Hello,

We make back-contact solar modules and need one stencil printer for our pilot line. It prints dots of conductive paste on the copper-patterned back sheet before the cells go on. We do this by hand now, and too many contacts miss.

The sheets are 990 x 1,850 mm and carry 6 x 10 cells at 158 mm pitch, with 31 dots of 2 mm to a cell. Two 2 mm marks sit 940 mm apart, 900 mm ahead of the field's middle. Sheets arrive up to 3 mm out of place and half a degree askew; dots must land within 0.3 mm. Now and then the sheet lies on a 20 kg glass plate. The paste needs up to 300 N on the wiping blade, at up to 200 mm/s. We want a sheet every 40 seconds.

The line's conveyors hand over at 875 mm, give or take 10, running straight through. There is room for 4.7 x 2.35 m, 2.8 m high, not counting the control cabinet. We roll machines about, so please stay under 1,000 kg. There is 380 V three-phase (1,500 W for this machine) and air at 6 bar. The hall is dry, but dust and skylight come from above.

Two people change the stencil weekly from the outlet end, where the next conveyor rolls away and leaves 2.5 m. Nothing heavy may drop if air or power fails. A colleague sits at a bench close to the right side, beside the first 1.2 m, while it prints. The other sides can be kept clear. We supply two 22-inch screens with VESA 100 mounts, one for the infeed and one for the right side.

The machine will wait in our store before we connect it, so its controls must travel on board. We have about 45,000 euros for it. How you build it and who supplies it is up to you.

Regards,
Process engineering, module line

# The design

**What the sheet and the line ask**

The dots cover 909 x 1,544 mm. The blade presses with 300 N; at an assumed friction of 0.5 it drags with 150 N. The bed carries that force and the glass plate, 500 N together. I also allow for a person leaning on the guard with 500 N. "Near" is the infeed end.

**Move the blade, not the stencil**

With a fixed blade, the stencil and sheet would have to travel. A 2,300 mm stencil moving about 1,700 mm sweeps 4,000 mm, which leaves 700 mm of the allowed length for infeed and outfeed. So sheet and stencil stand still and a bridge carries the blades over them. One blade prints each way, so there is no empty return stroke. The bridge travels 1,800 mm, which takes each blade at least 24 mm past the last dots of a centred stencil at any tilt.

**A bolted frame, levelled under load**

A welded frame would need its 2 m rail seats machined on a 3.6 m weldment. For one machine at this price I use anodised slotted 6063 profile, sawn, drilled and tapped: 80 x 80 legs and 80 x 120 side beams. Button-head screws in the profile ends slide into the neighbour's slots and are tightened through 7 mm holes.

The price is stiffness. I estimate that the side beams sag nearly 4 mm under the machine. The conveyor therefore stands on eight slotted gussets with 4 mm of adjustment each way, and the bed is set flat after everything is mounted. Castors rated at 250 kg would match the mass limit only if all four shared it evenly. On an uneven floor two can carry most of it, so each is rated at 500 kg, half the limit.

**Belt and vacuum bed**

A permeable belt, 1,000 mm wide, runs over 120 mm rollers. Suction through 144 holes holds the sheet during printing. At the blower's 20 mbar limit, the sheet could be pulled down with 2,000 Pa x 1.83 m² = 3,660 N. At a friction of 0.3 that is 1,100 N of drag. The worm gearmotor gives 37 N m / 0.061 m = 607 N, so a valve vents the bed before the belt moves.

The bed is cast tooling plate, which stays flat when channels are routed into it. A 2 mm cover closes them. The near roller moves 10 mm in and 50 mm out for tension and tracking.

**Stencil and lift**

The 0.2 mm stainless foil is laser-cut and hangs in a polyester border stretched to 3 N/mm. The welded frame of 80 x 40 x 4 tube takes 3 x (2,220³ + 1,160³) / (12 x 3,380) = 925,000 N mm at its corners; over a section modulus of 17,800 mm³ that is 52 MPa, against a yield of about 115 MPa beside a weld. The foil should sag about 0.75 mm, inside the 2 mm gap to the belt.

Hinging a 2.3 m frame would swing it through the bridge. It rises level by 70 mm instead. Four 40 mm air cylinders push with 1,257 mm² x 0.6 MPa = 754 N each, against about 610 N of total weight. Racks, pinions, two shafts and a toothed belt keep the corners together. Stop screws set the gap and have 10 mm to spare for the glass plate.

**Lining up with each sheet**

Shifting the bed would mean shifting the conveyor. The stencil weighs about 20 kg and slides with 60 N. Two cameras look through 30 mm windows in the foil at the marks. A motorised cross table moves the frame 10 mm each way at a pivot on its left side, and a second slide, 800 mm along, turns it. Each screw gives about 150 N and locks itself.

Because the pivot is 685 mm off centre, half a degree of turn uses 6 mm of the lengthwise travel. With the 3 mm position error that makes 9 of the 10 mm, before any error in where the belt stops.

**Bridge driven at both ends**

Pulling one end only would put 150 N x 862 mm = 129 N m of skew on carriages 174 mm apart. Two servos would need a second drive and synchronising. One 400 W servo with an 8:1 gear turns both belt pulleys through a 20 mm cross shaft.

It gives about 370 N continuously and 1,100 N peak. Blade drag plus 45 kg at 2 m/s² needs 240 N. At peak, each side takes half of 1,100 N x 25.5 mm, or 14 N m; the bellows couplings are rated at 18. Size 20 ball rails carry the bridge. The belts return inside the side beams, which keeps the lower runs away from hands and paste.

**Blades pressed by air**

A screw drive would turn every bow of the beam into a change of pressure. A 32 mm cylinder on a precision regulator holds force instead: 804 mm² x 0.4 MPa = 320 N, before the head's own weight. At 6 bar it lifts with 415 N. The 50 x 40 holder bows about 0.2 mm at worst under 300 N and the drag, and the polyurethane blade takes that up. The tilt is set by hand from 0 to 30 degrees.

**How the pieces are made**

With one machine to build, nothing justifies a mould or die. Most flat plates are laser-cut 6061, drilled and tapped in jigs. The rollers' nose plates are milled from 25 mm plate, with bored bearing seats. Blade holders and bars are sawn from bar, and pulley shafts are turned C45. The four pulley guards are printed in PETG. Motors, cylinders, guides, racks, bearings, cabinet and castors are bought.

**People, dust and loss of air**

Mesh panels close the right side beside the bench, down to 20 mm above the floor. A safety scanner watches the open floor, with its blind sector toward the bench. Two stop buttons act with it on one safety relay. Blocking valves hold the lift and the blades when air goes, and end locks hold raised blades. A dark glass canopy shields the sheet from dust and skylight.

**Cables and hoses**

An energy chain in a trough on the right feeds the bridge with one signal lead and one air tube. The trough clears the lift cylinders by 4 mm. Motor and signal leads run under the belt and along the side beams. Camera leads climb the near left leg.

For delivery the cabinet lies on card on the belt, still wired; at work it stands beside the machine. In the store the machine stands on the floor with its brakes on, as it could roll off blocks.

**Building and changing the stencil**

End frames come first, then side beams, bridge drive, conveyor, lift, bridge, stencil, guard and canopy. Bed and gap are set last, on the loaded frame. To change a stencil, two shoulder screws come out and it slides out level at the far end, more than 30 mm below the raised blades.

**Check against the brief**

- Size: met. 2,160 mm wide with the right screen outside the guard, 4,254 mm long with the take-up fully out, 2,497 mm high on its wheels; the room is 2,350 x 4,700 x 2,800 mm.
- Handover height: met, 877 mm on its wheels, or 873 to 881 over the gussets' adjustment; 865 to 885 is allowed.
- Mass: to be weighed. The budget was 770 kg; the parts add up to about 795. That is over my budget but under 1,000 kg. If two castors carry it all on an uneven floor, each bears about 400 kg, within its rating of 500.
- Blade force and speed: 320 N and 200 mm/s by calculation; to be tested with paste.
- Sheet every 40 s: about 25 s by adding the moves; to be timed. After a pass to the far end the bridge stands under the cameras and must back off first.
- Incoming error: not shown yet. By the brief's errors alone, 1 mm of lengthwise travel is left, and the marks stay about 1 mm inside the rims of the foil's windows. But the sensor that stops the belt reads the sheet's right edge, which half a degree shifts by about 4 mm, not 3. That uses up the travel and leaves the marks only about 0.3 mm inside the rims: the belt must correct its stop from the cameras' view, or the slide must get longer and the windows wider.
- Dots within 0.3 mm: to be tested.
- Power: met, about 1,390 W: 1,067 W for blower and servo at 75% efficiency, 273 W for the 24 V supply and 50 W for the screens. The limit is 1,500 W, and the servo is counted in full, though printing takes only 240 N x 0.2 m/s = 48 W. Belt and bridge take turns.
- Stencil change: the 2,300 mm frame fits the 2.5 m; handling to be tried.
- Nothing drops: to be tested with air and power cut.
- Bench: to be assessed. The scanner is blind there, so mesh closes the whole first bay, from 20 mm above the floor to the guard's top rail. The bridge passes 143 mm behind its 26 mm openings, for which ISO 13857 asks 120 mm; openings of 36 mm would need 200. Reach over its top and round its near end, and the scanner's view past its far post, are still to be checked.
- Screens: met. Both hang on VESA 100 plates and face outward, as they couldn't be read from those sides if they faced into the machine. The near one hangs in front of the canopy post and above the start switch, the right one on the outside of the guard, just past the bench; the latter adds 60 mm to the width, still inside 2.35 m.
- Controls on board: met, the cabinet rides on the belt.
- Glass plate, dust and skylight: to be tried. Suction can't reach a sheet through the glass, so I must ask whether it is fixed to the plate; if not, it needs a holder.
- Price: not costed. Quotes must be added up against the 45,000 euros before ordering. Stock profile, laser-cut plates and bought drives serve it.

Some tight spots remain. At full shift and turn, the blade's pivot screws pass the stencil frame with about 3 mm. The lifted foil comes within 3 mm of a blade set upright. At 30 degrees of tilt the blade's clamping strip clears the bar above it by under 1 mm, which is to be checked under load. Held only at its ends, the bar would bow about 1.3 mm toward the strip under 300 N. The slides stiffen it by an amount I haven't worked out, so the strip's top edge should be cut 2 mm lower.

The bench side must be assessed before the machine is released.

design.py (build123d, millimetres) builds the pieces and their assembly, and ends with product, the parts list, where each made piece names the folder of its shop programs. Its other words: bodies: what moves as one, the first standing still; joins: how the copies of a body hold; joints: a tree, each at 0 in the pose drawn; holds_by: the pair that keeps a setting, or hand, or load; stops: copies that meet at the end of a range; loops: pins that close a linkage; couples: gears, screws, belts and cables; cables: drawn only; order: each copy with the way it comes from, and how far; show: about six seconds of the product at work; along: threaded on before the wire is fixed; carries: the load of its use; yearly: how many are made in a year; spec: the ratings, loads, sizes and flows of such a product; drives: what moves each axis; tools: tool points with their payload; unit: two parts of one bought reducer or screw. Part 1 of 5:

FILE: design.py
"""Stencil printer for solar module back sheets: a belt, a lifting stencil and a squeegee bridge in a frame of slotted profile."""

import math
from collections import defaultdict, namedtuple
from contextlib import contextmanager

from build123d import *


X, Y, Z = Vector(1, 0, 0), Vector(0, 1, 0), Vector(0, 0, 1)
SIDES = (-1, 1)

# Screws: ISO 261 coarse pitches, ISO 273 clearance holes, heads and nuts as (across, high)
PITCH = {4: 0.7, 5: 0.8, 6: 1, 8: 1.25, 10: 1.5, 12: 1.75}
CLEAR = {4: 4.5, 5: 5.5, 6: 6.6, 8: 9, 10: 11}
CAP_HEAD = {4: (7, 4), 5: (8.5, 5), 6: (10, 6), 8: (13, 8)}
BUTTON_HEAD = {4: (7.6, 2.2), 5: (9.5, 2.75), 6: (10.5, 3.3), 8: (14, 4.4), 10: (17.5, 5.5)}
HEX_KEY = {4: 2.5, 5: 3, 6: 4, 8: 5, 10: 6}
NUT = {4: (7, 3.2), 6: (10, 5.2), 8: (13, 6.8), 10: (16, 5), 12: (18, 6)}  # M10 and M12 are the thin nuts of the piston rods
WASHER = {4: (9, 0.8), 5: (10, 1), 6: (12, 1.6), 8: (16, 1.6)}
SPRING_WASHER = (8.1, 14.8, 2)  # DIN 127 B, M8
SUNK_HEAD = 2.24  # ISO 10642, times the thread
LENGTHS = (8, 10, 12, 14, 16, 18, 20, 22, 25, *range(30, 75, 5), 80, 90, 100)
LEAD_IN = 0.5

# Profile: slot 8 on a 40 grid
CELL, CORNER_R, CORE_BORE, CORE_TAP, ACCESS = 40, 4, 6.8, 20, 7
LIP, SLOT_DEPTH, NUT_RIB = 4.5, 12.2, 3.8
SLOT_HALF = ((4.1, 0), (4.1, LIP), (10, LIP), (10, 8), (5.8, SLOT_DEPTH))  # (along the face, depth)
VOID_HALF = ((7.8, 27.8), (7.8, 13.3), (12.2, 8.9), (12.2, 2.5))
CORNER_VOID, CORNER_VOID_IN = 5, 5.2
CAP_T, CAP_PEG, CAP_PEG_D = 4, 8, CORE_BORE + 0.18
GUSSET, GUSSET_HOLE, ANGLE, ANGLE_HOLE, BRACKET_W, BRACKET_T = 80, 60, 40, 25, 38, 5
LEVELLING = 4  # each way, in the conveyor's feet: the bed is set flat on the loaded frame
FLUTES, FLUTE_PITCH, FLUTE_W, FLUTE_DEPTH, FLUTE_RIM = 5, 13, 7, 1.5, 8

# Frame
FLOOR_Z = 135  # the layout counts its heights from 135 below the floor; the product is set down by as much
WHEEL_D, WHEEL_W, CASTOR_H, CASTOR_T = 125, 50, 170, 5
CASTOR_TOP, CASTOR_HOLES = (110, 140), (80, 105)
CASTOR_TRAIL, CASTOR_RACE = 45, (90, 20)  # the far castors swivel and have brakes
CASTOR_PLATE = (120, 150, 15)
FRAME_W, FRAME_L, LEG_L = 1760, 3600, 1405
LEG_X, INNER_X, OUTER_X = FRAME_W / 2 - CELL, FRAME_W / 2 - 2 * CELL, FRAME_W / 2
END_YS = (CELL, FRAME_L - CELL)
LEG_Z = FLOOR_Z + CASTOR_H + CASTOR_PLATE[2]
LEG_TOP = LEG_Z + LEG_L
FRAME_TOP = LEG_TOP + CELL
FAR_RAIL_OVER = 100
DECK_Z = 880  # top of the cross rails
BEAM_Z, BEAM_TOP = DECK_Z + CELL / 2, DECK_Z + 2 * CELL
LOW_SLOT_Z, TOP_SLOT_Z = BEAM_Z - CELL, BEAM_Z + CELL
MEMBER_Y, LIFT_YS = 780, (1850, 2750)
BRACE_REACH, BRACE_W, BRACE_T, BRACE_HOLE, BRACE_GRIP, BRACE_BORE = 300, 70, 30, 270, 10, 15
DUCT_L, DUCT_W, DUCT_H, DUCT_WALL, DUCT_XS = 1610, 40, 34, 2, (-700, 0, 700)

# Canopy
POST_X, POST_L = 605, 820
POST_TOP = FRAME_TOP + POST_L
ROOF_FLANGE, ROOF_SEAT, ROOF_H, ROOF_T, ROOF_WEB_X, ROOF_WEB_FOOT, ROOF_WEB_T = (-42, 85), (-40, 8), 40, 4, -15, 12, 3
TAPE_W, TAPE_T, GLASS_W, GLASS_T, GLASS_LS, GLASS_GAP = 30, 3, 1690, 4, (2216, 1380), 4
BOOM_L, BOOM_X, LAMP = 1500, POST_X - 2 * CELL, (1000, 30, 20)
CAMERA_X, CAMERA_Y, CAMERA_HOLE = 470, 3200, 12  # each looks through a window of the stencil at a mark on the sheet
CAMERA_PLATE_W, CAMERA_PLATE_T, CAMERA_PLATE_HOLE, CAMERA_REACH = 180, 10, 75, END_YS[1] - CAMERA_Y
RING_LIGHT, RING_LIGHT_DROP, RING_LIGHT_POST = 140, 100, 50

# Guard
GUARD_X, GUARD_FOOT, GUARD_POST_L, GUARD_BAY = 1035, 900, 760, 1400
GUARD_YS = (60, 60 + GUARD_BAY, 60 + 2 * GUARD_BAY, FRAME_L - 60)
GUARD_TOP = GUARD_FOOT + GUARD_POST_L
GUARD_ARM_ZS, GUARD_RAIL_Z = (GUARD_FOOT + CELL / 2, GUARD_TOP + CELL / 2), GUARD_FOOT + 1.5 * CELL
BENCH_FOOT = FLOOR_Z + 20  # beside the bench the guard reaches down to the floor
BENCH_RAIL_Z = BENCH_FOOT + CELL / 2
MESH_PITCH, MESH_WIRE, MESH_LAP = 30, 4, 12

# Conveyor
ROLLER_D, ROLLER_WALL, ROLLER_L, ROLLER_Z, ROLLER_YS = 120, 3, 1010, 950, (10, 4090)
BELT_W, BELT_T = 1000, 2
CROWN_W, CROWN_T = 400, 0.4  # a band round the middle of the drive roller keeps the belt centred
BED_TOP, BED_T, BED_W, BED_L, COVER_T = ROLLER_Z + ROLLER_D / 2, 10, 1018, 1900, 2
BELT_TOP = BED_TOP + BELT_T
PRINT_Y = sum(LIFT_YS) / 2  # middle of bed and stencil
BED_HOLE, BED_HOLE_PITCH, BED_HOLE_GRID, BED_SCREW_PITCH = 3, 100, (9, 16), 440
SLIDER_GAP = 45  # from a roller's axis
INFEED_L = PRINT_Y - BED_L / 2 - 1 - ROLLER_YS[0] - SLIDER_GAP
OUTFEED_L = ROLLER_YS[1] - SLIDER_GAP - PRINT_Y - BED_L / 2 - 1
INFEED_SCREW_PITCH, OUTFEED_SCREW_PITCH = 420, 180
RAIL_X, RAIL_Z, RAIL_SHORT = 490, BED_TOP - BED_T - CELL, 230
RAIL_FACE, RAIL_Y = RAIL_X + CELL / 2, ROLLER_YS[0] + RAIL_SHORT
RAIL_L = ROLLER_YS[1] - ROLLER_YS[0] - 2 * RAIL_SHORT
BED_BEARER_YS = [PRINT_Y + k * (BED_L - CELL) / 4 for k in range(-2, 3)]
BEARER_YS = (300, 800, 3800)
CHANNEL_W, CHANNEL_DEPTH, MANIFOLD_W, MANIFOLD_Y = 16, 4, 30, 600  # the vacuum ways under the bed
PORT_X, PORT_D, PORT_EAR, PORT_FLANGE, GASKET_T, HOSE_D = -350, 20, 35, (40, 90, 8), 2, 25
GASKET_SQUEEZED = 0.8 * GASKET_T
PORT_DROP, PIPE_XS, PIPE_THREAD = CELL - GASKET_SQUEEZED, (12, 175), 8
NOSE_R, NOSE_T, NOSE_TAIL, NOSE_HOLES, NOSE_PLAY = 58, 25, 420, (300, 380), 8
NOSE_TRAVEL = (-10, 50)  # the take-up: 1.5% of the rollers' distance
JACK_BLOCK, JACK_GAP, JACK_L = (25, 70, 25), 15, 100
PAD_XS, PAD_L, PAD_SCREW_X = (RAIL_FACE - 2, RAIL_FACE + 58), 70, RAIL_FACE + 45  # the near nose plates slide on pads
PAD_T = ROLLER_Z - NOSE_R - DECK_Z
RETURN_D, RETURN_SPINDLE, RETURN_TAPPED, RETURN_YS = 40, 12, 15, (1000, 2200, 3200)  # under the belt's lower run, which sags 3.5 between them
RETURN_Z = ROLLER_Z - ROLLER_D / 2 - BELT_T - RETURN_D / 2
HANGER_W, HANGER_T, HANGER_HOLES = 30, 5, (RETURN_Z - RAIL_Z, -CELL / 2, CELL / 2)
SIDE_GUIDE, SIDE_GUIDE_YS = 8, (60, 1100)
Bearing = namedtuple("Bearing", "bore outside width land")
ROLLER_BEARING, PULLEY_BEARING = Bearing(25, 52, 15, 33.6), Bearing(20, 42, 12, 27)  # 6205 and 6004
SEAT_SHOULDER, SEAT_FIT, PRESS_FIT = 3, 0.02, 0.04  # bearing seats N7
SLIP_FIT = 0.02  # shafts g6: an inner ring slides to where its outer ring holds it, and is bonded there with retaining compound
DISC_T, DISC_SINK, DISC_PLAY = 20, 2, 0.2
DISC_X, AXLE_D, AXLE_END = ROLLER_L / 2 - DISC_SINK - DISC_T, ROLLER_BEARING.bore - SLIP_FIT, RAIL_FACE + 17
DISC_BORE = AXLE_D - PRESS_FIT  # shrunk on: each disc holds 370 N m
GEAR_REACH, GEAR_HUB, GEAR_WORM, GEAR_COLLAR, GEAR_FIT = 72, 92, 50, (60, 22), 0.02  # worm gear size 050
GEAR_SCREW = (21, 8, GEAR_REACH + (GEAR_HUB + GEAR_COLLAR[1]) / 2)
DRIVE_AXLE_END = RAIL_FACE + NOSE_T + GEAR_REACH + GEAR_HUB / 2 + GEAR_COLLAR[1]
TORQUE_ARM, TORQUE_BUSH = 100, 22  # the gear rides on its axle, and leans on a rubber bush
KEY_W, KEY_SUNK, KEY_LS = 6, 3.5, {"pulley": 28, "servo": 14}  # DIN 6885 A

# Bridge drive
SHAFT_Y, IDLER_Y, WINDOW = 200, 3440, 65
SHAFT_Z = TOP_SLOT_Z + 5  # gives the belts' lower runs room to sag in the beams' hollows
TEETH, TOOTH_PITCH, TOOTH_DEPTH, PITCH_LINE = 32, 5, 2.2, 0.57  # HTD 5M
PULLEY_R = TEETH * TOOTH_PITCH / math.tau - PITCH_LINE
PULLEY_FLANGE, PULLEY_FACE, PULLEY_RIM, PULLEY_HUB = 54, 27, 1.5, (38, 10)
TIMING_X, TIMING_W, TIMING_T = 862, 25, 1.7
PULLEY_L = PULLEY_HUB[1] + PULLEY_FACE + 2 * PULLEY_RIM
PULLEY_X = TIMING_X - PULLEY_FACE / 2 - PULLEY_RIM - PULLEY_HUB[1]
END_PLAY = 1  # of spacer, pulley and ring between their bearings
SPACER_D, SPACER_PLAY, SPACER_L, SHIM_T = 26, 0.5, PULLEY_X - INNER_X - END_PLAY, OUTER_X - PULLEY_X - PULLEY_L
BEARING_PLATE = (120, 66, 15)
BEARING_PLATE_HOLES = [(s * 48, TOP_SLOT_Z - SHAFT_Z, 0) for s in SIDES]
NIP_W, NIP_YS, NIP_H, NIP_WALL, NIP_SCREW_YS, NIP_NOTCH = 39.5, (-75, 90), 16, 2, (-65, -45), (28, 6)  # the pulleys' guards
SHAFT_D = PULLEY_BEARING.bore
DRIVE_SHAFT_X, IDLER_SHAFT_X = (760, 914), (INNER_X - 14, OUTER_X + 14)
COUPLED_SHAFT_X = (DRIVE_SHAFT_X[0], IDLER_SHAFT_X[1])
PULLEY_KEY_X, SERVO_KEY_X = TIMING_X - 2, 905
DRIVE_KEYS = ((PULLEY_KEY_X, KEY_LS["pulley"]), (SERVO_KEY_X, KEY_LS["servo"]))
COUPLING_D, COUPLING_L, COUPLING_HUB, COUPLING_X = 40, 60, 20, 720
COUPLING_SCREWS = [(14, 6, z) for z in (8, COUPLING_L - 8)]
CROSS_SHAFT_L = 2 * (COUPLING_X + COUPLING_HUB)
SERVO_FLANGE, SERVO_FLANGE_T, SERVO_HOLES, SERVO_L = 62, 8, 49.5, 150
Guide = namedtuple("Guide", "width high length screw head sink top across long block holes thread tapped")
BRIDGE_GUIDE = Guide(20, 17.5, 2080, 5, 9.5, 8.5, 30, 44, 77.5, 50.5, (36, 32), 5, 7.5)  # size 20
BLADE_GUIDE = Guide(15, 15, 200, 4, 7.5, 5.3, 28, 34, 61.4, 39.4, (26, 26), 4, 6)  # size 15
GUIDE_PITCH, GUIDE_X = 60, INNER_X + CELL / 2
BUFFER_D, BUFFER_L, OVERRUN, LIMIT_TRIP = 25, 20, 10, 4  # past each end of the travel: the switch trips, then the buffer meets

# Bridge
BRIDGE_Y, BRIDGE_TRAVEL, BRIDGE_Z = 2950, 1800, 1300
BRIDGE_UNDER, BRIDGE_TOP = BRIDGE_Z - 1.5 * CELL, BRIDGE_Z + 1.5 * CELL
CARRIAGE_Y, SADDLE_XS, SADDLE_L, SADDLE_T = 87, (-35, 68), 264, 12
SADDLE_Z = BEAM_TOP + BRIDGE_GUIDE.top
CLAMP, CLAMP_HOLES, JAW_T, JAW_GROOVE = 40, (32, 20), 8, 3  # a clamp on each end of a toothed belt
CLAMP_Y, TAKE_UP, TENSION_L = 30, 10, 120  # a bolt draws one toward the other, to 300 N in the belt
CLAMP_H = SADDLE_Z - SHAFT_Z - PULLEY_R - TIMING_T
AirCylinder = namedtuple("AirCylinder", "bore stroke side body cap holes collar collar_l rod stand thread thread_l")
BLADE_CYLINDER = AirCylinder(32, 100, 45, 194, 28, 32.5, 30, 18, 12, 26, 10, 22)  # ISO 15552
LIFT_CYLINDER = AirCylinder(40, 80, 54, 185, 33, 38, 35, 21, 16, 30, 12, 24)  # ISO 15552
END_LOCK = (18, 14)
ROD_PITCH, ROD_SPARE = 1.25, 2  # thread left behind a rod's nut
HEAD_Y, BLADE_STROKE, BLADE_TILT, MOST_TILT = 64, 80, 20, 30
CYLINDER_PLATE, CYLINDER_PLATE_HOLE = (130, 180, 12), 48
SLIDE_X, SLIDE_PLATE, SLIDE_PLATE_HOLE, SLIDE_Z = 425, (95, 80, 10), 36, BRIDGE_Z - CELL / 2
STEM_W, STEM_T, FOOT_W, FOOT_H, FOOT_HOLE = 30, 12, 60, 15, 23
BAR_L, BAR_W, BAR_H = 980, 30, 30
BAR_TOP = BRIDGE_UNDER - BLADE_CYLINDER.stand - ROD_SPARE - NUT[BLADE_CYLINDER.thread][1]
HOLDER_H, HOLDER_T, HOLDER_FACE = 50, 40, 10  # bows 0.14 under 300 N
STRIP_YS, STRIP_T, BLADE_T, BLADE_DROP = (-27, 18), 5, 8, 62
BLADE_SCREWS = [(100 * k - 450, -8) for k in range(10)]
CHEEK_T, CHEEK_HOLES, CHEEK_R, PIVOT_D, LOCK_R = 5, (7, 23), 30, 8.4, 20
REGULATOR_X, BONNET_AT, BONNET_THREAD = -85, (35, 31), 12

# Stencil and lift, mostly
SNAP_OFF, FOIL_T, BORDER_T, GLIDE_W, GLIDE_T = 2, 0.2, 0.2, 30, 1  # stretched to 30 N/cm, the foil sags 0.75
FOIL_TOP = BELT_TOP + SNAP_OFF + FOIL_T
CARRIER_TOP = FOIL_TOP - GLIDE_T
CARRIER_UNDER = CARRIER_TOP - CELL
BLADE_EDGE = Vector(0, HOLDER_FACE, -BLADE_DROP).rotate(Axis.X, BLADE_TILT)  # outward and down from the pivot
PIVOT_Z = FOIL_TOP + BLADE_STROKE - BLADE_EDGE.Z
STENCIL_W, STENCIL_L, TUBE_W, TUBE_H, TUBE_WALL = 1240, 2300, 80, 40, 4  # the tension loads the tubes with 52 MPa
STENCIL_TOP = FOIL_TOP + BORDER_T + TUBE_H
BORDER_FREE, BORDER_LAP, MARK_WINDOW = 20, 20, 30
FOIL_W, FOIL_L = STENCIL_W - 2 * (TUBE_W + BORDER_FREE), STENCIL_L - 2 * (TUBE_W + BORDER_FREE)
CELL_GRID, CELL_PITCH, DOT_D, DOT_PITCH = (6, 10), 158, 2, (39, 30)  # 156 mm cells
CARRIER_X, CARRIER_L = 580, 1700
LIFT_X, LIFT_POST_Y, LIFT_STOP_Y, LIFT_STOP_L, LIFT_RISE = 735, 65, -70, 65, 70  # y runs toward the stencil's middle; lowered, the carrier stands on its stop bolts
LIFT_BASE_W, LIFT_BASE_YS, LIFT_BASE_H, LIFT_BASE_TAPPED, LIFT_BASE_SINK, LIFT_POST = 45, (-85, 90), 45, 22, (14, 9), (20, 300)
OUTRIGGER_XS, OUTRIGGER_YS, OUTRIGGER_T = (CARRIER_X - CELL - LIFT_X, 35), (-85, 195), 12
OUTRIGGER_HOLES = ((CARRIER_X - CELL / 2 - LIFT_X, 140), (CARRIER_X + CELL / 2 - LIFT_X, -60))
BUSH_D, BUSH_L, BUSH_FLANGE, BUSH_FLANGE_T, BUSH_HOLES = 32, 80, 54, 8, 30.4
DROP_X, DROP_Y, DROP_L, DROP_HOLE = 720, 170, 300, 11  # legs that tie the carrier's sides together under the belt; their wide holes set the racks' mesh
DROP_YS, DROP_Z = (LIFT_YS[0] + DROP_Y, LIFT_YS[1] - DROP_Y), CARRIER_UNDER - OUTRIGGER_T - DROP_L
RACK_W, RACK_H, RACK_L, RACK_HOLE, RACK_SINK = 17, 15.5, 140, 60, 6  # module 1.5, high to its pitch line
PINION_R, PINION_HUB = 22.5, (36, 13)  # 30 teeth
LEVEL_YS, LEVEL_Z = [y + CELL / 2 + RACK_H + PINION_R for y in DROP_YS], LOW_SLOT_Z + TOP_SLOT_Z - SHAFT_Z  # two shafts and a belt keep the four corners level
LEVEL_L, LEVEL_PULLEY_X = 2 * (INNER_X - BEARING_PLATE[2] + PULLEY_BEARING.width), DROP_X + CELL / 2 + 3
STAGE_X, STAGE, STAGE_STEP, STAGE_HOLES, STAGE_TAPPED, STEPPER = -685, 80, 25, 60, 18, (28, 45)  # NEMA 11
ALIGN_SHIFT, ALIGN_TURN, STAGE_PIN, STAGE_PIN_R = 10, 1.5, 6, 28
STEERING_ARM, STEERING_SHIFT = 800, 21  # a second slide, this far along the stencil, turns it
SHOULDER_D, SHOULDER_L, SHOULDER_THREAD, LUG_SLOT = 12, 40, 16, (12.02, 24)  # ISO 7379
STAGE_PLATE_XS, STAGE_PLATE_W, LUG_XS, LUG_W, LUG_T = (-45, -STAGE_X - CARRIER_X + CELL), 100, (-15, -STAGE_X - STENCIL_W / 2 + 32), 70, 8
STAGE_PLATE_HOLES = ((-STAGE_X - CARRIER_X - CELL / 2, -30), (-STAGE_X - CARRIER_X + CELL / 2, 30))

# Energy chain
TROUGH_X, TROUGH_Z, TROUGH_W, TROUGH_H, TROUGH_WALL = 684, 1085, 40, 80, 3  # stands on its posts, midway between the lift units and the shifted and turned stencil
TROUGH_YS, TROUGH_PLUG = (MEMBER_Y - CELL / 2, END_YS[1] - CELL / 2), (12, 55)
CHAIN_W, CHAIN_H, CHAIN_LINK, CHAIN_LINKS, CHAIN_Y = 30, 28, 45, 33, 840
CHAIN_END_H, CHAIN_END_HOLES = CHAIN_H + 2, (-55, -30)

# Monitors and shelf
MONITOR, MONITOR_BULGE, VESA, VESA_PLATE, VESA_STUD = (530, 335, 30), (440, 180, 20), 100, (120, 120, 10), 30
MONITOR_X, MONITOR_Z, MONITOR_POST_L = -780, 1900, 202  # in front of the canopy post, and clear above the start switch
SIDE_MONITOR_Y, SIDE_MONITOR_Z = GUARD_YS[1], 1440  # on the outside of the guard
SHELF_W, SHELF_YS, SHELF_T, SHELF_Z, SHELF_LEG, SHELF_DROP, SHELF_HOLES, SHELF_CORNER = 165, (60, 480), 4, 980, 200, 60, (310, 450), 10

# Control cabinet
CABINET_X, CABINET_Y, CABINET, CABINET_H, CABINET_WALL, CABINET_RIM, CABINET_FEET = -25, 550, 800, 222, 1.5, 15, 8
CARD = (880, 900, 1)
CABINET_Z = BELT_TOP + CARD[2] + CABINET_FEET
DOOR_H, DOOR_SEAL, DOOR_WINDOW, LOCK_X, HINGE_X = 22, 3, (690, 620), 335, 250
VENT_AT, VENT, VENT_HOLE = (321, 103), 116, 92  # across, and up from the cabinet's back
ENTRY_AT, ENTRY, ENTRY_HOLE, ENTRY_SCREWS = (-349, 147), (60, 68, 16), (34, 56), (46, 56)
ENTRY_GRID, ENTRY_PITCH, ENTRY_LEADS = (3, 5), 11, (8, 5, 5, 9, 7, 5, 5, 5, 8, 8, 8, 7, 5, 5, 7)  # a grommet of its own size for each lead
GLAND_ATS, PLUG_AT, GLAND_D, GLAND_PITCH = ((-285, 154), (-245, 154)), (-245, 102), 25, 1.5  # M25
GLAND_LEAD, GLAND_WAY_R = 5, 5.7  # six leads round a seventh
GLAND_LEADS = {"Gland": (GLAND_LEAD,) * 7, "Data gland": (GLAND_LEAD,) * 5 + (3, GLAND_LEAD)}
EARTH_STUDS = (-300, 60), (-372, 0)  # on the cabinet's left wall and on the door
PANEL, PANEL_T, PANEL_HOLES, PANEL_Z = 740, 4, 700, 16
DIN_L, DIN_W, DIN_H, DIN_YS, DIN_HOLE = 680, 35, 7.5, (-200, 0), 330  # EN 60715 top-hat rail
TRUNKING, TRUNKING_YS, TRUNKING_HOLE = (660, 40, 60), (-110, 110), 280
ISOLATOR_AT = (250, 130)
Module = namedtuple("Module", "x wide long high")
RAIL_MODULES = {"Main breaker": Module(-290, 54, 85, 70), "Drive breaker": Module(-234, 54, 85, 70), "Blower starter": Module(-182, 45, 90, 95),
                "Power supply": Module(-120, 65, 125, 115),
                "Safety relay": Module(-63, 45, 100, 110), "Controller": Module(121, 130, 100, 75), "Input output block": Module(248, 120, 100, 75)}
CONTACTOR, CONTACTOR_XS = Module(0, 45, 80, 90), (-16, 31)
NEAR_MODULES = {"Terminals": Module(-60, 480, 52, 42), "Control breaker": Module(210, 36, 85, 70), "Fuse block": Module(260, 54, 70, 55)}
PANEL_MODULES = {"Servo drive": Module(-260, 60, 160, 160), "Inverter": Module(-140, 75, 160, 130), "Stepper drive": Module(-45, 60, 160, 100),
                 "Computer": Module(120, 220, 160, 60)}
PANEL_MODULE_Y, EAR, EAR_T = 245, 9, 5

# Fittings on the frame: (wide, long, high) of the case; its two screws lie in line with its length
DISTRIBUTOR, JUNCTION_BOX, LIFT_VALVE, BLADE_VALVES = (40, 90, 62), (70, 80, 95), (48, 22, 110), (44, 62, 45)
LIFT_OUTLETS = (50, 80, 65, 95)  # up the lift's valve block: working air for the near and the far pair, then their pilot air
STOP_BOX, START_BOX, AIR_UNIT, LIMIT_SWITCH, SHEET_SENSOR, REGULATOR = (68, 68, 55), (60, 72, 72), (40, 44, 24), (18, 24, 18), (30, 40, 50), (44, 22, 42)
PLUGS = {"Power plug": Vector(-650, 420, 1210), "Video plug": Vector(-645, 600, 1335), "Line plug": Vector(-95, -65, 815)}
EARTH_LUG = (12, 30, 2)
BLOWER_X, BLOWER_HOLES = -100, (180, CELL)
VACUUM_VALVE, VACUUM_VALVE_X, SPIGOT_AT, SPIGOT_L = (60, 100, 90), -400, (25, 50), 25
SCANNER, SCANNER_HOLES, SCANNER_Z, SCANNER_POST_L = (100, 80, 100), (60, 105), 500, 380  # it watches the floor round the machine, under the frame
SCANNER_Y, SCANNER_TURN = 1350, -45  # its gusset's screw under the right side beam, and the way that its back faces
TEE_AT, TEE_D, TEE_ARM = (-159, 70), 20, 31

# Cut lengths of profile: cells across and up, length, tapped ends, cross holes as (axis, offset, along, diameter), with a depth if they end in the slot
Bar = namedtuple("Bar", "cols rows length tapped holes", defaults=((), ()))
PAIR, TRIO, BOTH = (-CELL / 2, CELL / 2), (-CELL, 0, CELL), (0, 1)
LEFT_LEG = Bar(2, 2, LEG_L, BOTH, [("y", u, BEAM_Z + v - LEG_Z, ACCESS) for u in PAIR for v in TRIO] + [("x", u, DECK_Z - CELL + v - LEG_Z, ACCESS) for u in PAIR for v in PAIR])
RIGHT_LEG = LEFT_LEG._replace(holes=LEFT_LEG.holes + [("x", CELL / 2, z - LEG_Z, ACCESS) for z in GUARD_ARM_ZS])
CROSS_RAIL, CROSS_MEMBER = Bar(2, 2, 2 * INNER_X, BOTH), Bar(2, 1, 2 * INNER_X, BOTH)
SIDE_BEAM = Bar(2, 3, FRAME_L - 4 * CELL, BOTH, [("x", -CELL, y + u - 2 * CELL, ACCESS) for y in (MEMBER_Y, *LIFT_YS) for u in PAIR] + [("x", SHAFT_Z - BEAM_Z, y - 2 * CELL,
        WINDOW) for y in (SHAFT_Y, IDLER_Y)])
TOP_HOLES = [("y", u, OUTER_X + s * x + v, ACCESS) for s in SIDES for x in (LEG_X, POST_X) for u in PAIR for v in PAIR]
NEAR_TOP_RAIL = Bar(2, 1, FRAME_W, (), TOP_HOLES + [("y", -CELL / 2, OUTER_X + MONITOR_X + v, ACCESS) for v in TRIO[1:]])
FAR_TOP_RAIL = Bar(2, 1, FRAME_W + FAR_RAIL_OVER, (), TOP_HOLES)
POST = Bar(2, 2, POST_L, BOTH)
BOOM = Bar(2, 1, BOOM_L, (), [("y", u, BOOM_L - CELL + v, *size) for size in ((WASHER[5][0] + 0.5, LIP), (CLEAR[5],)) for u in PAIR for v in PAIR])
MONITOR_POST = Bar(3, 1, MONITOR_POST_L, (0,), [("y", 0, MONITOR_Z + s * VESA_STUD - FRAME_TOP, ACCESS) for s in SIDES])
BENCH_POST = Bar(1, 1, GUARD_TOP - BENCH_FOOT, (1,), [("x", 0, z - BENCH_FOOT, ACCESS) for z in (GUARD_ARM_ZS[0], SIDE_MONITOR_Z - VESA_STUD, SIDE_MONITOR_Z + VESA_STUD)]
                 + [("y", 0, z - BENCH_FOOT, ACCESS) for z in (BENCH_RAIL_Z, GUARD_RAIL_Z)])
GUARD_POST = Bar(1, 1, GUARD_POST_L, (1,), [("x", 0, GUARD_ARM_ZS[0] - GUARD_FOOT, ACCESS), ("y", 0, GUARD_RAIL_Z - GUARD_FOOT, ACCESS)])
GUARD_TOP_RAIL = Bar(1, 1, FRAME_L, (), [("y", 0, y, ACCESS) for y in GUARD_YS] + [("x", 0, y, ACCESS) for y in GUARD_YS[::3]])
GUARD_RAIL, GUARD_END_RAIL = Bar(1, 1, GUARD_BAY - CELL, BOTH), Bar(1, 1, GUARD_YS[3] - GUARD_YS[2] - CELL, BOTH)
GUARD_ARM = Bar(1, 1, GUARD_X - CELL / 2 - OUTER_X, BOTH)
RIGHT_CONVEYOR_RAIL = Bar(1, 2, RAIL_L, (), [("x", u, y - RAIL_Y, ACCESS) for y in BED_BEARER_YS for u in PAIR] + [("x", CELL / 2, y - RAIL_Y, ACCESS) for y in BEARER_YS])
LEFT_CONVEYOR_RAIL = RIGHT_CONVEYOR_RAIL._replace(holes=RIGHT_CONVEYOR_RAIL.holes + [("x", 0, PRINT_Y + MANIFOLD_Y - RAIL_Y, HOSE_D + 5)])
BEARER, BED_BEARER = Bar(1, 1, 2 * RAIL_X - CELL, BOTH), Bar(1, 2, 2 * RAIL_X - CELL, BOTH)
UPRIGHT = Bar(1, 3, BRIDGE_TOP - SADDLE_Z - SADDLE_T, (0,), [("x", 0, BRIDGE_Z + v - SADDLE_Z - SADDLE_T, ACCESS) for v in TRIO])
BRIDGE_BEAM = Bar(1, 3, 2 * INNER_X, BOTH)
CARRIER_RAIL, CARRIER_TIE = Bar(2, 1, CARRIER_L), Bar(1, 2, 2 * DROP_X - CELL, BOTH)
DROP_LEG = Bar(1, 1, DROP_L, (1,), [("x", 0, CELL + v, ACCESS) for v in PAIR])
SCANNER_POST = Bar(1, 1, SCANNER_POST_L)
TROUGH_POST = Bar(1, 1, TROUGH_Z - DECK_Z, (1,))


# ---------------------------------------------------------------- features

def at(point, z=Z, x=None):
    """A place whose z axis points along z, and whose x axis along x."""
    return Plane(point, x_dir=x, z_dir=z).location


def grid(across, along, z=0):
    return [(u * across / 2, v * along / 2, z) for u in SIDES for v in SIDES]


def block(xs, ys, zs, mode=Mode.ADD):
    """A box between these limits; a single number is a width about the middle."""
    spans = [sorted(s) if isinstance(s, tuple) else (-s / 2, s / 2) for s in (xs, ys, zs)]
    with Locations(tuple(sum(s) / 2 for s in spans)):
        Box(*(s[1] - s[0] for s in spans), mode=mode)


def boss(d, points, way, length, mode=Mode.ADD):
    with Locations(*[at(p, way) for p in points]):
        Cylinder(d / 2, length, align=(Align.CENTER, Align.CENTER, Align.MIN), mode=mode)


def drill(d, points, way, depth):
    boss(d, points, way, depth, Mode.SUBTRACT)


def tap(m, points, way, depth, pitch=None):
    """A blind thread, drilled three pitches deeper."""
    drill(m, points, way, depth)
    pitch = pitch or PITCH[m]
    drill(round(m - pitch + 0.01, 1), points, way, depth + 3 * pitch)


def countersink(m, points, way, depth):
    with Locations(*[at(p, -way) for p in points]):
        CounterSinkHole(CLEAR[m] / 2, SUNK_HEAD * m / 2, depth, 90)


def hexagon(across, plane, length, mode=Mode.ADD):
    with BuildSketch(plane) as flats:
        RegularPolygon(across / 2, 6, major_radius=False)
    extrude(flats.sketch, length, mode=mode)


def plate(wide, long, thick, middle=(0, 0), corner=3):
    with BuildSketch() as outline:
        with Locations(middle):
            RectangleRounded(wide, long, corner)
    extrude(outline.sketch, thick)


def plate_between(xs, ys, thick):
    plate(xs[1] - xs[0], ys[1] - ys[0], thick, (sum(xs) / 2, sum(ys) / 2))


def turn(outline):
    """A round body about z from its half outline (radius, z)."""
    with BuildSketch(Plane.XZ) as half:
        Polygon(*outline, align=None)
    revolve(half.sketch, Axis.Z)


def keyway(d, z, length):
    """The seat of a parallel key in a shaft along z, open toward x."""
    with BuildSketch(Plane((d / 2 - KEY_SUNK, 0, z), x_dir=Z, z_dir=X)) as seat:
        SlotOverall(length, KEY_W)
    extrude(seat.sketch, KEY_W, mode=Mode.SUBTRACT)


def keyed_bore(d, zs):
    drill(d, [(0, 0, zs[0])], Z, zs[1] - zs[0])
    block((0, d / 2 + KEY_W - KEY_SUNK + 0.2), KEY_W, zs, Mode.SUBTRACT)


def ear_pitch(case):
    return case[1] + 2 * EAR


def eared_case(case, m=5):
    """A case on z = 0 with a screw ear at each end of its length, which lies along x."""
    plate(ear_pitch(case) + 2 * EAR - 4, min(case[0], 30), EAR_T)
    plate(case[1], case[0], case[2])
    drill(CLEAR[m], [(s * ear_pitch(case) / 2, 0, 0) for s in SIDES], Z, EAR_T)


# ---------------------------------------------------------------- profiles

def cores(bar):
    return [(CELL * (i - (bar.cols - 1) / 2), CELL * (j - (bar.rows - 1) / 2)) for i in range(bar.cols) for j in range(bar.rows)]


def slotted_section(bar):
    """The slotted outline, anticlockwise, and the outlines of its voids."""
    outline, bays = [], []
    for (nx, ny), deep, cells in (((1, 0), bar.cols, bar.rows), ((0, 1), bar.rows, bar.cols), ((-1, 0), bar.cols, bar.rows), ((0, -1), bar.rows, bar.cols)):
        def on_face(along, depth):
            out = deep * CELL / 2 - depth
            return nx * out - ny * along, ny * out + nx * along
        slots = [CELL * (k - (cells - 1) / 2) for k in range(cells)]
        for slot in slots:
            outline += [on_face(slot - v, d) for v, d in SLOT_HALF] + [on_face(slot + v, d) for v, d in SLOT_HALF[::-1]]
        outline.append(on_face(cells * CELL / 2, 0))
        half = VOID_HALF[deep == 1:]
        bays += [[on_face(slot + v, d) for v, d in half] + [on_face(slot + CELL - v, d) for v, d in half[::-1]] for slot in slots[:-1]]
    if min(bar.cols, bar.rows) > 1:
        voids = [[p for bay, after in zip(bays, bays[1:] + bays[:1]) for p in (bay[:-1] if math.dist(bay[-1], after[0]) < 0.01 else bay)]]
    else:
        voids = [bays[k] + bays[-1 - k] for k in range(len(bays) // 2)]
    for x, y, _ in grid(bar.cols * CELL - 2 * CORNER_VOID_IN, bar.rows * CELL - 2 * CORNER_VOID_IN):
        voids.append([(x + u * CORNER_VOID / 2, y + v * CORNER_VOID / 2) for u, v in ((-1, -1), (1, -1), (1, 1), (-1, 1))])
    return outline, voids


def cross_hole(bar, hole):
    """Where a cross hole enters, its direction and its depth."""
    axis, offset, along, _, *depth = hole
    if axis == "x":
        return (bar.cols * CELL / 2, offset, along), -X, min([bar.cols * CELL, *depth])
    return (offset, bar.rows * CELL / 2, along), -Y, min([bar.rows * CELL, *depth])


def profile(bar):
    outline, voids = slotted_section(bar)
    with BuildPart() as cut:
        with BuildSketch():
            Polygon(*outline, align=None)
            RectangleRounded(bar.cols * CELL, bar.rows * CELL, CORNER_R, mode=Mode.INTERSECT)
            for void in voids:
                Polygon(*void, align=None, mode=Mode.SUBTRACT)
            with Locations(*cores(bar)):
                Circle(CORE_BORE / 2, mode=Mode.SUBTRACT)
        extrude(amount=bar.length)
        for end in bar.tapped:
            drill(8, [(x, y, end * bar.length) for x, y in cores(bar)], -Z if end else Z, CORE_TAP)
        for kind in sorted({(hole[0], hole[3]) for hole in bar.holes}):
            alike = [cross_hole(bar, hole) for hole in bar.holes if (hole[0], hole[3]) == kind]
            drill(kind[1], [mouth for mouth, _, _ in alike], *alike[0][1:])
    return cut.part


def make_left_leg():
    return profile(LEFT_LEG)


def make_right_leg():
    return profile(RIGHT_LEG)


def make_cross_rail():
    return profile(CROSS_RAIL)


def make_cross_member():
    return profile(CROSS_MEMBER)


def make_side_beam():
    return profile(SIDE_BEAM)


def make_near_top_rail():
    return profile(NEAR_TOP_RAIL)


def make_far_top_rail():
    return profile(FAR_TOP_RAIL)


def make_post():
    return profile(POST)


def make_boom():
    return profile(BOOM)


def make_monitor_post():
    return profile(MONITOR_POST)


def make_bench_post():
    return profile(BENCH_POST)


def make_guard_post():
    return profile(GUARD_POST)


def make_guard_top_rail():
    return profile(GUARD_TOP_RAIL)


def make_guard_rail():
    return profile(GUARD_RAIL)


def make_guard_end_rail():
    return profile(GUARD_END_RAIL)


def make_guard_arm():
    return profile(GUARD_ARM)


def make_right_conveyor_rail():
    return profile(RIGHT_CONVEYOR_RAIL)


def make_left_conveyor_rail():
    return profile(LEFT_CONVEYOR_RAIL)


def make_bearer():
    return profile(BEARER)


def make_bed_bearer():
    return profile(BED_BEARER)


def make_upright():
    return profile(UPRIGHT)


def make_bridge_beam():
    return profile(BRIDGE_BEAM)


def make_carrier_rail():
    return profile(CARRIER_RAIL)


def make_carrier_tie():
    return profile(CARRIER_TIE)


def make_drop_leg():
    return profile(DROP_LEG)


def make_scanner_post():
    return profile(SCANNER_POST)


def make_trough_post():
    return profile(TROUGH_POST)


def make_canopy_beam():
    with BuildPart() as beam:
        with BuildSketch():
            outline, void = canopy_section()
            Polygon(*outline, align=None)
            Polygon(*void, align=None, mode=Mode.SUBTRACT)
        extrude(amount=FRAME_L)
        drill(CLEAR[8], [(CELL / 2, 0, y + v) for y in END_YS for v in PAIR], Y, ROOF_T)
    return beam.part


def canopy_section():
    """A wide flange, an A-shaped web and a seat for the glass; x points outward from the post's middle."""
    (inner, outer), (left, right), web, under = ROOF_FLANGE, ROOF_SEAT, ROOF_WEB_X, ROOF_H - ROOF_T
    outline = [(inner, 0), (outer, 0), (outer, ROOF_T), (web + ROOF_WEB_FOOT, ROOF_T), (web + ROOF_WEB_T, under), (right, under), (right, ROOF_H),
               (left, ROOF_H), (left, under), (web - ROOF_WEB_T, under), (web - ROOF_WEB_FOOT, ROOF_T), (inner, ROOF_T)]
    foot = ROOF_WEB_FOOT - ROOF_WEB_T
    return outline, [(web - foot, ROOF_T), (web + foot, ROOF_T), (web + 1.5, under - 5), (web - 1.5, under - 5)]


def make_trough():
    length = TROUGH_YS[1] - TROUGH_YS[0]
    with BuildPart() as trough:
        block(TROUGH_W, (0, TROUGH_H), (-CELL / 2, length + CELL / 2))
        block(TROUGH_W - 2 * TROUGH_WALL, (TROUGH_WALL, TROUGH_H), (-CELL / 2, length + CELL / 2), Mode.SUBTRACT)
        drill(CLEAR[8], [(0, 0, z) for z in (0, length)], Y, TROUGH_WALL)
        drill(CLEAR[4], [(s * CHAIN_W / 4, 0, CHAIN_Y - EAR - TROUGH_YS[0]) for s in SIDES], Y, TROUGH_WALL)
    return trough.part


# ---------------------------------------------------------------- frame

def make_castor_plate():
    with BuildPart() as foot:
        plate(*CASTOR_PLATE)
        countersink(8, grid(CELL, CELL), Z, CASTOR_PLATE[2])
        drill(10, grid(*CASTOR_HOLES), Z, CASTOR_PLATE[2])
    return foot.part


def make_brace():
    """Lies across the corner that the x and y axes make."""
    inner = BRACE_REACH - BRACE_W * math.sqrt(2)
    with BuildPart() as brace:
        with BuildSketch():
            Polygon((inner, 0), (BRACE_REACH, 0), (0, BRACE_REACH), (0, inner), align=None)
        extrude(amount=BRACE_T / 2, both=True)
        for along, out in ((X, Y), (Y, X)):
            drill(CLEAR[8], [along * BRACE_HOLE], out, BRACE_W)
            drill(BRACE_BORE, [along * BRACE_HOLE + out * BRACE_GRIP], out, BRACE_W)
    return brace.part


def camera_plate_holes(z=0):
    return [(u, CAMERA_REACH + v, z) for u, v, _ in grid(2 * CAMERA_PLATE_HOLE, CELL)]


def make_camera_plate():
    """The camera hangs on z; the far top rail runs along x, at y = CAMERA_REACH."""
    with BuildPart() as mount:
        plate_between((-CAMERA_PLATE_W / 2, CAMERA_PLATE_W / 2), (-CELL, CAMERA_REACH + CELL), CAMERA_PLATE_T)
        drill(CLEAR[6], camera_plate_holes(), Z, CAMERA_PLATE_T)
        countersink(4, [(s * x, 0, CAMERA_PLATE_T) for s in SIDES for x in (CAMERA_HOLE, RING_LIGHT_POST)], -Z, CAMERA_PLATE_T)
    return mount.part


def make_monitor_plate():
    with BuildPart() as mount:
        plate(*VESA_PLATE)
        countersink(4, grid(VESA, VESA), Z, VESA_PLATE[2])  # VESA 100
        drill(8, [(0, s * VESA_STUD, 0) for s in SIDES], Z, VESA_PLATE[2])
    return mount.part


def make_shelf():
    """The top's underside is z = 0; the leg's outer face is x = 0 and lies on the side beam."""
    t, leg_y = SHELF_T, SHELF_YS[1] - SHELF_LEG
    with BuildPart() as shelf:
        with BuildSketch(Plane.XZ.offset(-leg_y)) as bent:
            Polygon((-SHELF_W, 0), (-t, 0), (-t, -SHELF_DROP), (0, -SHELF_DROP), (0, t), (-SHELF_W, t), align=None)
            fillet(bent.vertices().sort_by_distance((-t, 0))[0], t)
            fillet(bent.vertices().sort_by_distance((0, t))[0], 2 * t)
        extrude(amount=-SHELF_LEG)
        block((-SHELF_W, -3 * t), (SHELF_YS[0], leg_y), (0, t))
        fillet(shelf.edges().filter_by(Axis.Z).group_by(Axis.X)[0], SHELF_CORNER)
        drill(CLEAR[6], [(0, y, TOP_SLOT_Z - SHELF_Z) for y in SHELF_HOLES], -X, t)
    return shelf.part


# ---------------------------------------------------------------- conveyor

def deck_screws(pitch, count):
    return [(s * RAIL_X, pitch * (k - (count - 1) / 2)) for s in SIDES for k in range(count)]


def slider_plate(length, pitch, count=3, thick=BED_T):
    with BuildPart() as deck:
        plate(BED_W, length, thick)
        countersink(6, [(x, y, thick) for x, y in deck_screws(pitch, count)], -Z, thick)
    return deck.part


def make_infeed_plate():
    return slider_plate(INFEED_L, INFEED_SCREW_PITCH)


def make_outfeed_plate():
    return slider_plate(OUTFEED_L, OUTFEED_SCREW_PITCH)


def port_screws(x=PORT_X, y=MANIFOLD_Y, z=0):
    return [(x, y + s * PORT_EAR, z) for s in SIDES]


def make_vacuum_bed():
    """Under each row of holes runs a channel; a manifold joins them, and the cover closes them all."""
    thick, (across, along) = BED_T - COVER_T, [BED_HOLE_PITCH * (count - 1) for count in BED_HOLE_GRID]
    with BuildPart() as bed:
        add(slider_plate(BED_L, BED_SCREW_PITCH, 5, thick))
        with BuildSketch():
            with GridLocations(BED_HOLE_PITCH, 1, BED_HOLE_GRID[0], 1):
                SlotCenterToCenter(along, CHANNEL_W, rotation=90)
            with Locations((0, MANIFOLD_Y)):
                Rectangle(across, MANIFOLD_W)
        extrude(amount=CHANNEL_DEPTH, mode=Mode.SUBTRACT)
        with GridLocations(BED_HOLE_PITCH, BED_HOLE_PITCH, *BED_HOLE_GRID):
            Cylinder(BED_HOLE / 2, 3 * BED_T, mode=Mode.SUBTRACT)
        countersink(5, port_screws(z=thick), -Z, thick)
    return bed.part


def make_bed_cover():
    with BuildPart() as cover:
        plate(BED_W, BED_L, COVER_T)
        drill(CLEAR[6], deck_screws(BED_SCREW_PITCH, 5), Z, COVER_T)
        drill(CLEAR[5], port_screws(), Z, COVER_T)
        drill(PORT_D, [(PORT_X, MANIFOLD_Y, 0)], Z, COVER_T)
    return cover.part


def make_port_gasket():
    with BuildPart() as gasket:
        plate(*PORT_FLANGE[:2], GASKET_T)
        drill(CLEAR[5], port_screws(0, 0), Z, GASKET_T)
        drill(PORT_D, [(0, 0, 0)], Z, GASKET_T)
    return gasket.part


def bearing_seat(bearing, thick):
    """A seat that opens at z = 0, with a lead-in, and a shoulder for the outer ring."""
    r, shoulder = (bearing.outside - SEAT_FIT) / 2, bearing.outside / 2 - SEAT_SHOULDER
    with BuildSketch(Plane.XZ) as half:
        Polygon((0, 0), (r + LEAD_IN, 0), (r, LEAD_IN), (r, bearing.width), (shoulder, bearing.width), (shoulder, thick), (0, thick), align=None)
    revolve(half.sketch, Axis.Z, mode=Mode.SUBTRACT)


def nose_plate(up, notched=True):
    """The roller's axis is z, the tail points along x; up is the sign of y that points upward."""
    shaft_x, shaft_y = SHAFT_Y - ROLLER_YS[0] + sum(NOSE_TRAVEL) / 2, up * (SHAFT_Z - ROLLER_Z + SHAFT_D / 2 + NOSE_PLAY)
    with BuildPart() as nose:
        with BuildSketch() as outline:
            Circle(NOSE_R)
            Rectangle(NOSE_TAIL, 2 * NOSE_R, align=(Align.MIN, Align.CENTER))
            if notched:  # clears the cross shaft over the take-up's travel
                with Locations((shaft_x, shaft_y - up * NOSE_R)):
                    RectangleRounded(NOSE_TRAVEL[1] - NOSE_TRAVEL[0] + SHAFT_D + NOSE_PLAY, 2 * NOSE_R, 10, mode=Mode.SUBTRACT)
        extrude(amount=NOSE_T)
        bearing_seat(ROLLER_BEARING, NOSE_T)
        drill(CLEAR[8], [(x, up * (RAIL_Z + v - ROLLER_Z), 0) for x in NOSE_HOLES for v in PAIR], Z, NOSE_T)
    return nose.part


def make_right_nose_plate():
    return nose_plate(1)


def make_left_nose_plate():
    return nose_plate(-1)


def make_drive_plate():
    with BuildPart() as nose:
        add(nose_plate(-1, notched=False))
        drill(8, [(TORQUE_ARM, 0, 0)], Z, NOSE_T)
    return nose.part


def make_jack_block():
    wide, long, high = JACK_BLOCK
    with BuildPart() as jack:
        block(wide, long, (0, high))
        drill(CLEAR[8], [(0, v, 0) for v in PAIR], Z, high)
        drill(8, [(-wide / 2, 0, high / 2)], X, wide)
    return jack.part


def make_nose_pad():
    with BuildPart() as pad:
        block((PAD_XS[0] - PAD_SCREW_X, PAD_XS[1] - PAD_SCREW_X), PAD_L, (0, PAD_T))
        drill(CLEAR[6], [(0, v, 0) for v in PAIR], Z, PAD_T)
    return pad.part


def make_roller_hanger():
    with BuildPart() as hanger:
        block((HANGER_HOLES[0] - HANGER_W / 2, HANGER_HOLES[-1] + HANGER_W / 2), HANGER_W, (0, HANGER_T))
        drill(CLEAR[6], [(x, 0, 0) for x in HANGER_HOLES], Z, HANGER_T)
    return hanger.part


def make_roller_tube():
    with BuildPart() as tube:
        Cylinder(ROLLER_D / 2, ROLLER_L)
        Cylinder(ROLLER_D / 2 - ROLLER_WALL, ROLLER_L, mode=Mode.SUBTRACT)
    return tube.part


def make_roller_disc():
    r, bore = (ROLLER_D - DISC_PLAY) / 2 - ROLLER_WALL, DISC_BORE / 2
    with BuildPart() as disc:
        turn([(bore, 0), (r, 0), (r, DISC_T - LEAD_IN), (r - LEAD_IN, DISC_T), (bore + LEAD_IN, DISC_T), (bore, DISC_T - LEAD_IN)])
    return disc.part


# ---------------------------------------------------------------- bridge

def make_bearing_plate():
    with BuildPart() as cheek:
        plate(*BEARING_PLATE)
        bearing_seat(PULLEY_BEARING, BEARING_PLATE[2])
        drill(CLEAR[6], BEARING_PLATE_HOLES, Z, BEARING_PLATE[2])
    return cheek.part


def make_servo_plate():
    with BuildPart() as cheek:
        add(make_bearing_plate())
        drill(5, grid(SERVO_HOLES, SERVO_HOLES), Z, BEARING_PLATE[2])
    return cheek.part

def pulley_shaft(ends, keys):
    """Along z from its inner end; keys are (place across the machine, length)."""
    with BuildPart() as shaft:
        boss(SHAFT_D - SLIP_FIT, [(0, 0, 0)], Z, ends[1] - ends[0])
        chamfer(shaft.edges().filter_by(GeomType.CIRCLE), LEAD_IN)
        for x, length in keys:
            keyway(SHAFT_D, x - ends[0], length)
    return shaft.part


def make_drive_shaft():
    return pulley_shaft(DRIVE_SHAFT_X, DRIVE_KEYS)


def make_coupled_shaft():
    return pulley_shaft(COUPLED_SHAFT_X, DRIVE_KEYS[:1])


def make_idler_shaft():
    return pulley_shaft(IDLER_SHAFT_X, DRIVE_KEYS[:1])


def make_pulley_spacer():
    with BuildPart() as spacer:
        boss(SPACER_D, [(0, 0, 0)], Z, SPACER_L)
        drill(SHAFT_D + SPACER_PLAY, [(0, 0, 0)], Z, SPACER_L)
    return spacer.part


def make_cross_shaft():
    with BuildPart() as shaft:
        Cylinder(SHAFT_D / 2, CROSS_SHAFT_L)
    return shaft.part


def make_nip_guard():
    """A tunnel over a pulley; the belt leaves it along y, through gaps that no finger passes."""
    with BuildPart() as guard:
        block(NIP_W, NIP_YS, (0, NIP_H))
        block(NIP_W - 2 * NIP_WALL, (-WINDOW / 2, NIP_YS[1]), (0, NIP_H - NIP_WALL), Mode.SUBTRACT)
        block(NIP_W, NIP_NOTCH[0], (0, NIP_NOTCH[1]), Mode.SUBTRACT)  # for the pulley's hub
        drill(CLEAR[5], [(0, y, 0) for y in NIP_SCREW_YS], Z, NIP_H)
    return guard.part


def carriage_screws():
    return [(u, s * CARRIAGE_Y + v) for s in SIDES for v, u, _ in grid(*BRIDGE_GUIDE.holes)]


def take_up_slots():
    return [(TIMING_X - GUIDE_X + s * CLAMP_HOLES[0] / 2, CLAMP_Y) for s in SIDES]


def make_saddle():
    """The plate under a bridge upright; x points outward from the rail's middle."""
    with BuildPart() as saddle:
        plate_between(SADDLE_XS, (-SADDLE_L / 2, SADDLE_L / 2), SADDLE_T)
        countersink(8, [(0, v, 0) for v in TRIO], Z, SADDLE_T)
        drill(CLEAR[5], carriage_screws(), Z, SADDLE_T)
        drill(CLEAR[4], [(TIMING_X - GUIDE_X + u, v - CLAMP_Y, 0) for u, v, _ in grid(*CLAMP_HOLES)], Z, SADDLE_T)
        with BuildSketch():
            with Locations(*take_up_slots()):
                SlotCenterToCenter(CLAMP_HOLES[1] + 2 * TAKE_UP, CLEAR[4], rotation=90)
        extrude(amount=SADDLE_T, mode=Mode.SUBTRACT)
    return saddle.part


def make_belt_block():
    with BuildPart() as clamp:
        block(CLAMP, CLAMP, (0, CLAMP_H))
        drill(CLEAR[4], grid(*CLAMP_HOLES), Z, CLAMP_H)
        drill(CLEAR[6], [(0, -CLAMP / 2, CLAMP_H / 2)], Y, CLAMP)
    return clamp.part


def jaw_grooves():
    count = CLAMP // TOOTH_PITCH - 1
    return [TOOTH_PITCH * (k - (count - 1) / 2) for k in range(count)]


def make_belt_jaw():
    """Its grooves take the belt's teeth, HTD 5M."""
    with BuildPart() as jaw:
        block(CLAMP, CLAMP, (0, JAW_T))
        with BuildSketch(Plane.YZ):
            with Locations(*[(y, JAW_T) for y in jaw_grooves()]):
                SlotOverall(2 * TOOTH_DEPTH, JAW_GROOVE, rotation=90)
        extrude(amount=CLAMP / 2, both=True, mode=Mode.SUBTRACT)
        drill(4, grid(*CLAMP_HOLES), Z, JAW_T)
    return jaw.part


def cylinder_seat(cylinder, y, thick):
    drill(cylinder.collar + 0.4, [(0, y, 0)], Z, thick)
    drill(CLEAR[6], [(u, y + v, 0) for u, v, _ in grid(cylinder.holes, cylinder.holes)], Z, thick)


def make_cylinder_plate():
    with BuildPart() as seat:
        plate(*CYLINDER_PLATE)
        for s in SIDES:
            cylinder_seat(BLADE_CYLINDER, s * HEAD_Y, CYLINDER_PLATE[2])
        drill(CLEAR[6], [(s * CYLINDER_PLATE_HOLE, 0, 0) for s in SIDES], Z, CYLINDER_PLATE[2])
    return seat.part


def make_slide_plate():
    with BuildPart() as seat:
        plate(*SLIDE_PLATE)
        countersink(4, grid(*BLADE_GUIDE.holes), Z, SLIDE_PLATE[2])
        drill(CLEAR[6], [(s * SLIDE_PLATE_HOLE, s * CELL / 2, 0) for s in SIDES], Z, SLIDE_PLATE[2])
    return seat.part


def guide_holes(guide):
    count = int(guide.length // GUIDE_PITCH) + 1
    return [GUIDE_PITCH * (k - (count - 1) / 2) for k in range(count)]


def make_slide_stem():
    """Backs the moving rail; its foot, y = 0, stands on the blade bar."""
    with BuildPart() as stem:
        with BuildSketch() as outline:
            Rectangle(FOOT_W, FOOT_H, align=(Align.CENTER, Align.MIN))
            Rectangle(STEM_W, BLADE_GUIDE.length, align=(Align.CENTER, Align.MIN))
            fillet([v for v in outline.vertices() if abs(v.Y - FOOT_H) < 0.1 and abs(v.X) < STEM_W / 2 + 0.1], 3)
        extrude(amount=STEM_T)
        drill(4, [(0, BLADE_GUIDE.length / 2 + y, 0) for y in guide_holes(BLADE_GUIDE)], Z, STEM_T)
        drill(CLEAR[5], [(s * FOOT_HOLE, 0, STEM_T / 2) for s in SIDES], Y, FOOT_H)
    return stem.part


def make_blade_bar():
    """Its top is z = 0."""
    with BuildPart() as bar:
        block(BAR_L, BAR_W, (-BAR_H, 0))
        drill(BLADE_CYLINDER.thread, [(0, 0, 0)], -Z, BAR_H)
        tap(5, [(s * SLIDE_X + u * FOOT_HOLE, 0, 0) for s in SIDES for u in SIDES], -Z, 13)
        for s in SIDES:
            tap(6, [(s * BAR_L / 2, 0, -z) for z in CHEEK_HOLES], -s * X, 14)
    return bar.part


def make_cheek():
    """Hangs from the bar's end, with the pivot on z; the blade tilts toward x as far as the slot of its lock screw goes."""
    top = BAR_TOP - PIVOT_Z
    with BuildPart() as cheek:
        with BuildSketch():
            Rectangle(BAR_W, top, align=(Align.CENTER, Align.MIN))
            Circle(CHEEK_R)
            SlotArc(Edge.make_circle(LOCK_R, start_angle=-90, end_angle=MOST_TILT - 90), CLEAR[6], mode=Mode.SUBTRACT)
        extrude(amount=CHEEK_T)
        drill(CLEAR[6], [(0, top - y, 0) for y in CHEEK_HOLES], Z, CHEEK_T)
        drill(PIVOT_D, [(0, 0, 0)], Z, CHEEK_T)
    return cheek.part


def make_blade_holder():
    """Tilts about x."""
    with BuildPart() as holder:
        block(BAR_L, (STRIP_YS[0], STRIP_YS[0] + HOLDER_H), (HOLDER_FACE - HOLDER_T, HOLDER_FACE))
        tap(5, [(x, y, HOLDER_FACE) for x, y in BLADE_SCREWS], -Z, 14)
        for s in SIDES:
            tap(8, [(s * BAR_L / 2, 0, 0)], -s * X, 18)
            tap(6, [(s * BAR_L / 2, -LOCK_R, 0)], -s * X, 12)
    return holder.part


def make_blade():
    with BuildPart() as blade:
        block(BAR_L - 2, (-BLADE_DROP, STRIP_YS[1]), (0, BLADE_T))
        drill(6, BLADE_SCREWS, Z, BLADE_T)
    return blade.part


def make_blade_strip():
    with BuildPart() as strip:
        block(BAR_L - 2, STRIP_YS, (0, STRIP_T))
        drill(CLEAR[5], BLADE_SCREWS, Z, STRIP_T)
    return strip.part


# ---------------------------------------------------------------- stencil and lift

def make_lift_base():
    """The piston rod stands on z; the guide post is pressed in beside it."""
    with BuildPart() as base:
        block(LIFT_BASE_W, LIFT_BASE_YS, (0, LIFT_BASE_H))
        tap(LIFT_CYLINDER.thread, [(0, 0, LIFT_BASE_H)], -Z, LIFT_BASE_TAPPED, ROD_PITCH)
        with Locations(*[(0, v, LIFT_BASE_H) for v in PAIR]):  # the heads lie sunk, and leave the rod's nut to a spanner
            CounterBoreHole(CLEAR[8] / 2, LIFT_BASE_SINK[0] / 2, LIFT_BASE_SINK[1], LIFT_BASE_H)
        with Locations((0, LIFT_POST_Y, LIFT_BASE_H)):
            CounterSinkHole((LIFT_POST[0] - PRESS_FIT) / 2, LIFT_POST[0] / 2 + LEAD_IN, LIFT_BASE_H, 90)
    return base.part


def make_outrigger():
    """Carries a lift cylinder, its ball bush and a drop leg beside the carrier; two of the four lie turned over."""
    with BuildPart() as arm:
        plate_between(OUTRIGGER_XS, OUTRIGGER_YS, OUTRIGGER_T)
        cylinder_seat(LIFT_CYLINDER, 0, OUTRIGGER_T)
        drill(LIFT_POST[0] + 2, [(0, LIFT_POST_Y, 0)], Z, OUTRIGGER_T)
        drill(5, [(u, LIFT_POST_Y + v, 0) for u, v, _ in grid(BUSH_HOLES, BUSH_HOLES)], Z, OUTRIGGER_T)
        drill(8, [(0, LIFT_STOP_Y, 0)], Z, OUTRIGGER_T)
        drill(CLEAR[8], OUTRIGGER_HOLES, Z, OUTRIGGER_T)
        drill(DROP_HOLE, [(DROP_X - LIFT_X, DROP_Y, 0)], Z, OUTRIGGER_T)
    return arm.part
